**Hand-over after visit: tubing adapter for an analyser builder**

The customer builds bench analysers and ink dispensers. They need a female Luer lock to hose barb fitting that joins syringes and stopcocks to soft tube. Users discard it when it is dirty. Volume is 1,000,000 a year.

**Must mate with**
- Male Luers to ISO 80369-7, slip or lock; tip end 3.925 to 3.990 mm. Our socket: mouth 4.270 to 4.315 mm, 6% taper on diameter, 7.5 to 10.5 mm deep, entry radius at most 0.5 mm.
- Lock collar, thread crests 7.0 mm across. Our thread: right-hand, two starts, lead 5 mm, major diameter 7.73 to 7.83 mm, crest at least 0.3 mm wide, base at most 1.2 mm, loaded flank 25 to 30°. Hub at most 6.73 mm across for 5.5 mm from the mouth.
- Polyurethane tube, 85 Shore A, 3/32 inch (2.38 mm) bore, 5/32 inch outside.

**Targets**
- At most 20 mm long, inside a 13 mm circle; fittings stand side by side.
- At most 0.5 g; some ride on a moving probe.
- No leak at 2.5 bar at room temperature, without a clamp.
- Water: at least 0.8 l/min at 0.7 bar.
- Tube goes on by hand with at most 40 N and resists a 15 N pull.
- Lock holds a 35 N axial pull. Gloved fingers tighten it to 120 N mm, gripping from any side without looking.
- 5 N sideways at the tube end leaves no lasting bend.
- Survives water, 70% ethanol, dilute bleach, and steam at 121 °C when taken apart.

**Cost and maker**
Factory cost at most 3 euro cents each, bagged, tooling apart. The maker is a plastics moulder. Their tools have cold runners only, and there is no labour for assembly or machining, just trimming, gauging and bagging.

The designer's answer:

**What the two ends ask for**

The standard fixes most of the Luer end. The tube end, the grip and everything between are mine. Four loads matter: 35 N along the axis on the lock thread, 120 N mm of tightening torque, 5 N sideways at the tube end, and 2.5 bar inside. I design for 3 bar.

Pressure hardly troubles the walls. In the barrel, 0.3 MPa × 2.09 mm radius / 0.91 mm wall gives 0.7 MPa. The tube's grip and the slim tube end will decide more.

**One piece or a swivel**

A swivelling hub would keep the tube from twisting during locking. It also needs a second piece, a running seal and somebody to join them. At 3 cents and with no assembly labour it is out. I make one solid piece with a straight passage, and the user turns the male part instead.

**Material**

The socket works by staying stretched round the male cone, and it must stand ethanol. Polycarbonate would be stiffer, but under that steady tension alcohol may crack it. High-density polyethylene softens too near 121 °C. PVDF stands these fluids and the steam, but at about twice the density this shape would weigh 0.35 × 1.78 / 0.905 = 0.69 g, over the limit, and it costs several times as much per kilogram. Medical grade polypropylene stands the fluids and the steam, weighs 0.35 g here and suits the price. I leave it uncoloured.

**Socket: the taper must land before the tip does**

I set the mouth at 4.29 mm, inside the permitted band. Over the tolerances of both parts, the cones touch between (4.270 − 3.990) / 0.06 = 4.7 mm and (4.315 − 3.925) / 0.06 = 6.5 mm deep. I allow another 0.4 mm for the wedge to tighten, which makes 6.9 mm. A socket 8.4 mm deep leaves the deepest tip more than 1 mm short of the floor, so the taper is always the stop. The 0.4 mm of travel stretches the barrel by at most 0.4 × 0.06 = 0.024 mm on diameter, about 0.6%.

The entry radius is the full 0.5 mm allowed. It catches a male tip about 0.6 mm off the axis. The floor is a shallow funnel, 0.3 mm deep, that drains into the bore.

**Lock thread: long lugs that still leave the tool**

Two short ears would be the simplest thread. The collar overlaps the lugs between 7.0 and 7.8 mm diameter, a ring of 9.3 mm². Two 40° ears would use 2.1 mm² of it, or 17 MPa at 35 N, which is too much for polypropylene to hold for long. A full thread would cross the split of the mould and hook the side slides.

I take two lugs of 110° of helix. That is 5.7 mm² before the ends and edges are trimmed, and I estimate 4.7 mm² after, so 7.5 MPa. The crest is 0.6 mm wide and the flanks are at 25°, so the base at the 6.6 mm band is 0.6 + 2 × 0.6 × tan 25° = 1.16 mm.

The slides pull square to the split. At the lug's root the helix rises 5 / (π × 6.6) = 0.241 and the flank slopes 0.466, so the flank is undercut wherever the angle from the split is below arctan(0.241 / 0.466) = 27°. The helix stops 35° from the split. From there each end runs out straight along the pull, with 3° of draft, and sinks into the band.

Behind the 1.8 mm high band the barrel drops to 6.0 mm. Its wall grows from 0.91 mm there to 1.06 mm at the flange.

**Barb: one crest, one clean cone**

Several small barbs would share the grip. But any cone behind the first must be formed by the side slides, which leave a seam along it, and a seam is a leak path. With one barb, an unsplit cavity insert forms the whole cone and parts from the slides at the crest.

The tip is 2.35 mm with a 0.15 mm round, so it starts into a 2.38 mm bore. The crest is 3.20 mm and stretches the tube by 34%. Spread over 3.9 mm, the cone rises at only about 6° a side. I estimate 29 N to push the tube right up to the flange.

Behind the crest a sharp shoulder drops 0.2 mm to the 2.8 mm shank, and bites when the tube is pulled. I estimate that the tube presses on the crest with 11 bar and holds by friction alone to 22 N. At 3 bar, pressure pushes the tube off with 0.3 × π/4 × 3.2² = 2.4 N.

**Bore against shank**

At 0.7 bar water leaves at 11.8 m/s. With a flow coefficient of 0.75, a 1.6 mm bore passes about 1.1 l/min; a 1.3 mm bore would pass 0.7 and miss the target. A larger bore would thin the tip, which has only 0.375 mm of wall before its round.

The bore widens by 0.5° a side towards the socket, to let the core pin out. That makes the shank thinnest where it meets its root flare, at 0.54 mm. There 5 N at the tip has a lever of 7.1 mm, and 35.5 N mm / 1.85 mm³ = 19 MPa, against a yield of about 30. A 2.5 mm shank would reach 30 MPa. A 3.0 mm shank would halve the shoulder. I keep 2.8 mm and flare the root to 3.1 mm, plus a 0.25 mm round.

**Grip**

Two wings across 13 mm would need 120 / 13 = 9 N at each side, but the fingers must find them first. A round flange of 11.5 mm needs about 10 N and can be taken anywhere. It has ten lobes with scallops 0.4 mm deep between them.

The split runs through two opposite lobes. With a 4.5 mm radius, the scallops next to it reach their narrowest just where they end, so they still draw.

The flange starts 6.8 mm from the mouth, beyond the 5.5 mm kept for the collar, and it houses the socket floor. Putting the floor ahead of it would add 1.9 mm of length and leave the flange solid right down to the bore. It is 2.7 mm thick, the one heavy place. I can't pocket its faces, because the slides that form them move sideways. For draft, both faces slope towards the rim, by 0.5° on the mouth side and about 0.35° on the barb side.

**Moulding**

Injection moulding suits the volume: sixteen cavities would need 62,500 shots a year. One polished core pin forms socket and bore. Its slender end is 9.1 mm long, so it pilots in the cavity insert and is held at both ends. A stripper pushes the piece off by the flat ring of the mouth, about 5.3 to 6.6 mm across, clear of the seal.

The cold runner feeds the edge of one lobe at the split, so melt runs from the thick flange into the thin ends. That lobe has a flat 0.2 mm deep, which keeps the trimmed stub inside the grip circle.

Nothing is bought in except the granules and the bags. The order is: mould, strip, cut off the runner, let shrinkage settle for a day or two, gauge the taper, leak-test samples, bag. The user fits the tube first and the male Luer last.

**Check against the brief**

- Length and circle: met, 17.8 mm of 20 and 11.5 mm of 13.
- Mass: met, 0.35 g of 0.5.
- Luer and thread sizes: within the limits as drawn, but not yet shown for moulded pieces. The 0.5 mm entry radius and the 25° flank sit on their limits, and the 7.8 mm thread is 0.03 mm below its largest size. Before release these three must move inward by the moulder's tolerance, with the crest narrowed so that the larger flank angle keeps the base within 1.2 mm; moulded tapers and threads to be gauged.
- 2.5 bar without a clamp: designed for 3 bar; to be tested.
- Flow: about 1.1 l/min worked; to be tested.
- Tube on at 40 N, holding 15 N: estimates of 29 N and 22 N; to be tested.
- 35 N on the lock: 7.5 MPa on the lugs from the pull alone, 2.4 MPa in the barrel and, if the pull comes through the tube, 9.2 MPa in the shank. Tightening to 120 N mm preloads the lugs as well, and their joint load is still to be worked out; to be tested, with the standard's other lock tests.
- 120 N mm from any side: about 10 N at each side of the rim; to be tried with gloves.
- 5 N sideways: 19 MPa at the weakest section, below yield for a short push; to be tested, as polypropylene creeps under a lasting one.
- Fluids and steam: to be tested. The material suits, but the taper must be gauged after steam.
- 3 cents: not costed. One piece, polypropylene and no assembly serve it, but the moulder has to price granules, press time, trimming, gauging and bagging.

Some weak spots remain. The shank bends for good at about 8 N sideways. Silicone tube grips too lightly and needs a clamp, and soft PVC seals with less margin. The flange may sink a little, where nothing seals. The tube may have to be snipped off, without nicking the barb. Polypropylene turns brittle towards −20 °C, and aromatic or chlorinated solvents swell it. Whether the customer's inks contain any is an open question to them; if so, the material must change.

design.py (build123d, millimetres) builds the pieces and their assembly, and ends with product, the parts list, where each made piece names the folder of its shop programs. Its other words: bodies: what moves as one, the first standing still; order: each copy with the way it comes from, and how far; yearly: how many are made in a year; spec: the ratings, loads, sizes and flows of such a product.

FILE: design.py
from math import copysign, hypot, radians, tan

from build123d import *


LENGTH = 17.8

# Barb for soft tube of 3/32 inch bore
BORE_D = 1.6  # at the tip
BORE_DRAFT = 0.5  # it widens toward the socket
TIP_D = 2.35
TIP_ROUND = 0.15
CREST_D = 3.2
BARB_L = 3.9
SHANK_D = 2.8
FLARE_D = 3.1
FLARE_L = 1.2

# Grip flange
FLANGE_D = 11.5
FLANGE_Z = 6.8
FLANGE_T = 2.7
FLANGE_ROUND = 0.3
FLANGE_DRAFT = 0.5  # both faces thin toward the rim
ROOT_ROUND = 0.25
LOBES = 10
LOBE_ROUND = 1.0
SCALLOP_R = 4.5
SCALLOP_DEPTH = 0.4
GATE_FLAT = 0.2  # off one lobe, so that the gate's stub stays below the grip

# Female Luer socket, ISO 80369-7
BARREL_D = 6.0
MOUTH_D = 4.29
TAPER = 0.06  # on the diameter
SOCKET_DEPTH = 8.4  # the standard's nominal depth, so that the cone seals before its tip lands
FUNNEL_L = 0.3  # the floor drains into the bore
MOUTH_ROUND = 0.5  # leads the male tip in; the most that the standard allows
FLOOR_ROUND = 0.25

# Luer lock thread, ISO 80369-7: two right-hand starts on a short band at the mouth
THREAD_D = 7.8
THREAD_ROOT_D = 6.6
THREAD_CREST = 0.6
FLANK_ANGLE = 25
LEAD = 5.0
STARTS = 2
BAND_H = 1.8
LUG_WRAP = 110  # degrees of helix; nearer to the mould's split its flanks would hook the slides
LUG_W = 6.55  # across the blunt run-outs, which sink into the band short of the split
RUNOUT_DRAFT = 3  # to the slides' pull
RUNOUT_ROUND = 1.0
LUG_ROUND = 0.15

STANDING_TURN = 30

CREST_Z = LENGTH - BARB_L
FLANGE_TOP = FLANGE_Z + FLANGE_T
FLANGE_MID = FLANGE_Z + FLANGE_T / 2
FLOOR_D = MOUTH_D - TAPER * SOCKET_DEPTH
THROAT_Z = SOCKET_DEPTH + FUNNEL_L
THROAT_D = BORE_D + 2 * (LENGTH - THROAT_Z) * tan(radians(BORE_DRAFT))


def corners(sketch, *places):
    """The corners of a half section that lie at these (diameter, height) places."""
    return [sketch.vertices().sort_by_distance((d / 2, z, 0))[0] for d, z in places]


def half_section(*places):
    return [(d / 2, z) for d, z in places]


def thread_lug():
    """One start of the thread, centred on +Y."""
    rise = LEAD * LUG_WRAP / 360
    z = (BAND_H - rise) / 2
    foot_d, peak_d = BARREL_D, THREAD_D + 0.4  # the flanks reach into the band and past the crest
    foot, peak = (THREAD_CREST / 2 + (THREAD_D - d) / 2 * tan(radians(FLANK_ANGLE)) for d in (foot_d, peak_d))
    start = 90 - LUG_WRAP / 2
    with BuildPart() as lug:
        # Helix, run out straight at both ends
        with BuildSketch(Plane.XZ.rotated((0, 0, start))):
            Polygon(half_section((foot_d, z - foot), (peak_d, z - peak), (peak_d, z + peak), (foot_d, z + foot)), align=None)
        sweep(path=Edge.make_helix(LEAD, rise, THREAD_D / 2, center=(0, 0, z)).rotate(Axis.Z, start), is_frenet=True)
        for end in lug.faces().filter_by(GeomType.PLANE):
            extrude(end, foot_d / 2, dir=Vector(0, -1).rotate(Axis.Z, copysign(RUNOUT_DRAFT, end.center().X)))

        # Crest and blunt, rounded ends, as high as the band
        with BuildPart(mode=Mode.INTERSECT) as outline:
            with BuildSketch() as plan:
                Trapezoid(LUG_W, THREAD_D, 90 - RUNOUT_DRAFT, align=(Align.CENTER, Align.MIN))
                Circle(THREAD_D / 2, mode=Mode.INTERSECT)
                fillet(plan.vertices().group_by(Axis.Y)[-1], RUNOUT_ROUND)
            extrude(amount=BAND_H)
            fillet(outline.edges().group_by(Axis.Z)[-1].sort_by(Axis.Y)[1:], LUG_ROUND)
    return lug.part


def make_fitting():
    """Axis on Z, Luer mouth on z = 0, two lobes on X, the lugs on Y."""
    lug = thread_lug()
    with BuildPart() as fitting:
        # Thread band, barrel, flange, shank and barb
        blank_d = FLANGE_D + 1
        thinning = (blank_d - BARREL_D) / 2 * tan(radians(FLANGE_DRAFT))
        barrel_roots = (BARREL_D, BAND_H), (BARREL_D, FLANGE_Z)
        shank_root, tip = (FLARE_D, FLANGE_TOP), (TIP_D, LENGTH)
        with BuildSketch(Plane.XZ) as outside:
            Polygon(half_section((0, 0), (THREAD_ROOT_D, 0), (THREAD_ROOT_D, BAND_H), *barrel_roots,
                                 (blank_d, FLANGE_Z + thinning), (blank_d, FLANGE_TOP - thinning),
                                 shank_root, (SHANK_D, FLANGE_TOP + FLARE_L), (SHANK_D, CREST_Z),
                                 (CREST_D, CREST_Z), tip, (0, LENGTH)), align=None)
            fillet(corners(outside, *barrel_roots, shank_root), ROOT_ROUND)
            fillet(corners(outside, tip), TIP_ROUND)
        revolve(axis=Axis.Z)

        # Lobes of the flange, with rounded edges and a flat for the gate
        with BuildSketch() as rim:
            Circle(FLANGE_D / 2)
            with PolarLocations(FLANGE_D / 2 - SCALLOP_DEPTH + SCALLOP_R, LOBES, start_angle=180 / LOBES):
                Circle(SCALLOP_R, mode=Mode.SUBTRACT)
            with Locations((FLANGE_D / 2, 0)):
                Rectangle(2 * GATE_FLAT, FLANGE_D, mode=Mode.SUBTRACT)
            fillet(rim.vertices(), LOBE_ROUND)
        extrude(amount=LENGTH, mode=Mode.INTERSECT)
        flange_faces = fitting.faces().filter_by(GeomType.CONE).sort_by(SortBy.AREA)[-2:]
        fillet([e for e in flange_faces.edges() if hypot(e.center().X, e.center().Y) > THREAD_D / 2], FLANGE_ROUND)

        # Lock lugs
        with PolarLocations(0, STARTS):
            add(lug)

        # Luer socket and bore
        mouth, floor, throat = (MOUTH_D, 0), (FLOOR_D, SOCKET_DEPTH), (THROAT_D, THROAT_Z)
        with BuildSketch(Plane.XZ) as passage:
            Polygon(half_section((0, -1), (BARREL_D, -1), (BARREL_D, 0), mouth, floor, throat,
                                 (BORE_D, LENGTH), (0, LENGTH)), align=None)
            fillet(corners(passage, mouth), MOUTH_ROUND)
            fillet(corners(passage, floor, throat), FLOOR_ROUND)
        revolve(axis=Axis.Z, mode=Mode.SUBTRACT)
    return fitting.part


if __name__ == "__main__":
    fitting = make_fitting()
    assembly = Compound(children=[
        Location((0, 0, 0), (0, 0, STANDING_TURN)) * fitting,  # Fitting-1
    ])

# The fingers hold the flange rim; tube and syringe are the user's.
GRIP = {"grip": "Fitting-1", "at": [0, SCALLOP_DEPTH - FLANGE_D / 2, FLANGE_MID]}
TUBE = "polyurethane tube 3/32 x 5/32 inch, 85 Shore A"  # for the rating and the forces alike
TUBE_ON = LENGTH - FLANGE_TOP
MALE_TIP_D = 3.96  # a male Luer of middle size, ISO 80369-7
MALE_FIRST_THREAD = 3.2  # behind its tip
WEDGE = 0.4  # the cone's further travel while the barrel stretches
CONE_TOUCH = round((MOUTH_D - MALE_TIP_D) / TAPER, 1)
CONE_SEAT = CONE_TOUCH + WEDGE
TURN_TOUCH, TURN_SEAT = (round((depth - MALE_FIRST_THREAD) / LEAD * 360) for depth in (CONE_TOUCH, CONE_SEAT))

product = {
    "name": "Female Luer lock to 3/32 inch barb fitting",
    "yearly": 1000000,
    "pieces": {"Fitting": {"folder": "fitting", "material": "PP medical",
                           "finish": "clear"}},
    "bodies": {"fitting": ["Fitting-1"]},
    "order": [{"put": ["Fitting-1"]}],
    "spec": {
        "size": [FLANGE_D, FLANGE_D, LENGTH],
        "grams": 0.35,
        "mates": [["Fitting-1", "luer female"], ["Fitting-1", "luer female lock"]],
        "wetted": ["Fitting-1"],
        "meets": ["water", "ethanol", "bleach", "autoclave"],
        "range_c": [-20, 121],  # 121 is for steam sterilising, unmated and without pressure
        "bar": 3,  # at room temperature; the polyurethane tube grips the crest with 11 bar, silicone takes the user's clamp
        "flows": [{"of": "water", "bar": 3, "in": [0, 0, 0.5], "out": [0, 0, LENGTH - 0.5], "bore": BORE_D}],
        "loads": [{"in": "Fitting-1", "bar": 3},
                  # The tube pulls all round the crest, and the user's collar holds the lugs
                  {"on": "Fitting-1", "newtons": 35, "way": [0, 0, 1], "at": [CREST_D / 2, 0, CREST_Z]}],
        "acts": [
            {"act": "lift", "mate": "bench", "from": 0, "to": 30, **GRIP, "by": ["weight"],
             "curve": [[0, 0.0035], [30, 0.0035]], "source": "worked"},
            {"act": "hose on barb", "mate": TUBE, "from": 0, "to": TUBE_ON, **GRIP,
             "by": ["stretch and friction of the tube on the barb"],
             "curve": [[0, 0], [1, 1], [BARB_L, 13], [TUBE_ON - FLARE_L, 23], [TUBE_ON, 29]],
             "source": "worked for a shear modulus of 4 MPa and a friction of 0.5"},
            # A syringe has either a slip tip or a lock collar.
            {"act": "luer slip", "mate": "luer male", "from": 0, "to": CONE_SEAT, **GRIP,
             "by": ["wedge of the male cone in the socket"],
             "curve": [[0, 0], [CONE_TOUCH, 0.2], [CONE_SEAT, 27]],
             "source": "Luer test method: assembled with 26.5 to 27.5 N"},
            {"act": "luer slip off", "mate": "luer male", "from": CONE_SEAT, "to": 0, **GRIP,
             "by": ["wedge of the male cone in the socket"],
             "curve": [[CONE_SEAT, 0], [CONE_SEAT - 0.05, 20], [CONE_TOUCH, 0.2], [0, 0]], "source": "worked"},
            {"act": "luer lock", "mate": "luer male lock", "from": 0, "to": TURN_SEAT, **GRIP,
             "by": ["friction of the cone and of the collar's thread on the lugs"],
             "curve": [[0, 0], [TURN_TOUCH, 3], [TURN_SEAT, 100]],
             "source": "Luer test method: assembled with 80 to 120 N mm"},
            {"act": "luer lock undo", "mate": "luer male lock", "from": TURN_SEAT, "to": 0, **GRIP,
             "by": ["friction of the cone and of the collar's thread on the lugs"],
             "curve": [[TURN_SEAT, 0], [TURN_SEAT - 3, 52], [TURN_TOUCH, 3], [0, 0]], "source": "worked"},
            {"act": "hose off barb", "mate": TUBE, "from": TUBE_ON, "to": 0, **GRIP,
             "by": ["friction of the tube, and the bite of the barb's shoulder"],
             "curve": [[TUBE_ON, 0], [TUBE_ON - 1, 35], [BARB_L, 9], [1, 0.5], [0, 0]],
             "source": "22 N of friction worked, the shoulder's bite guessed"},
        ],
    },
}
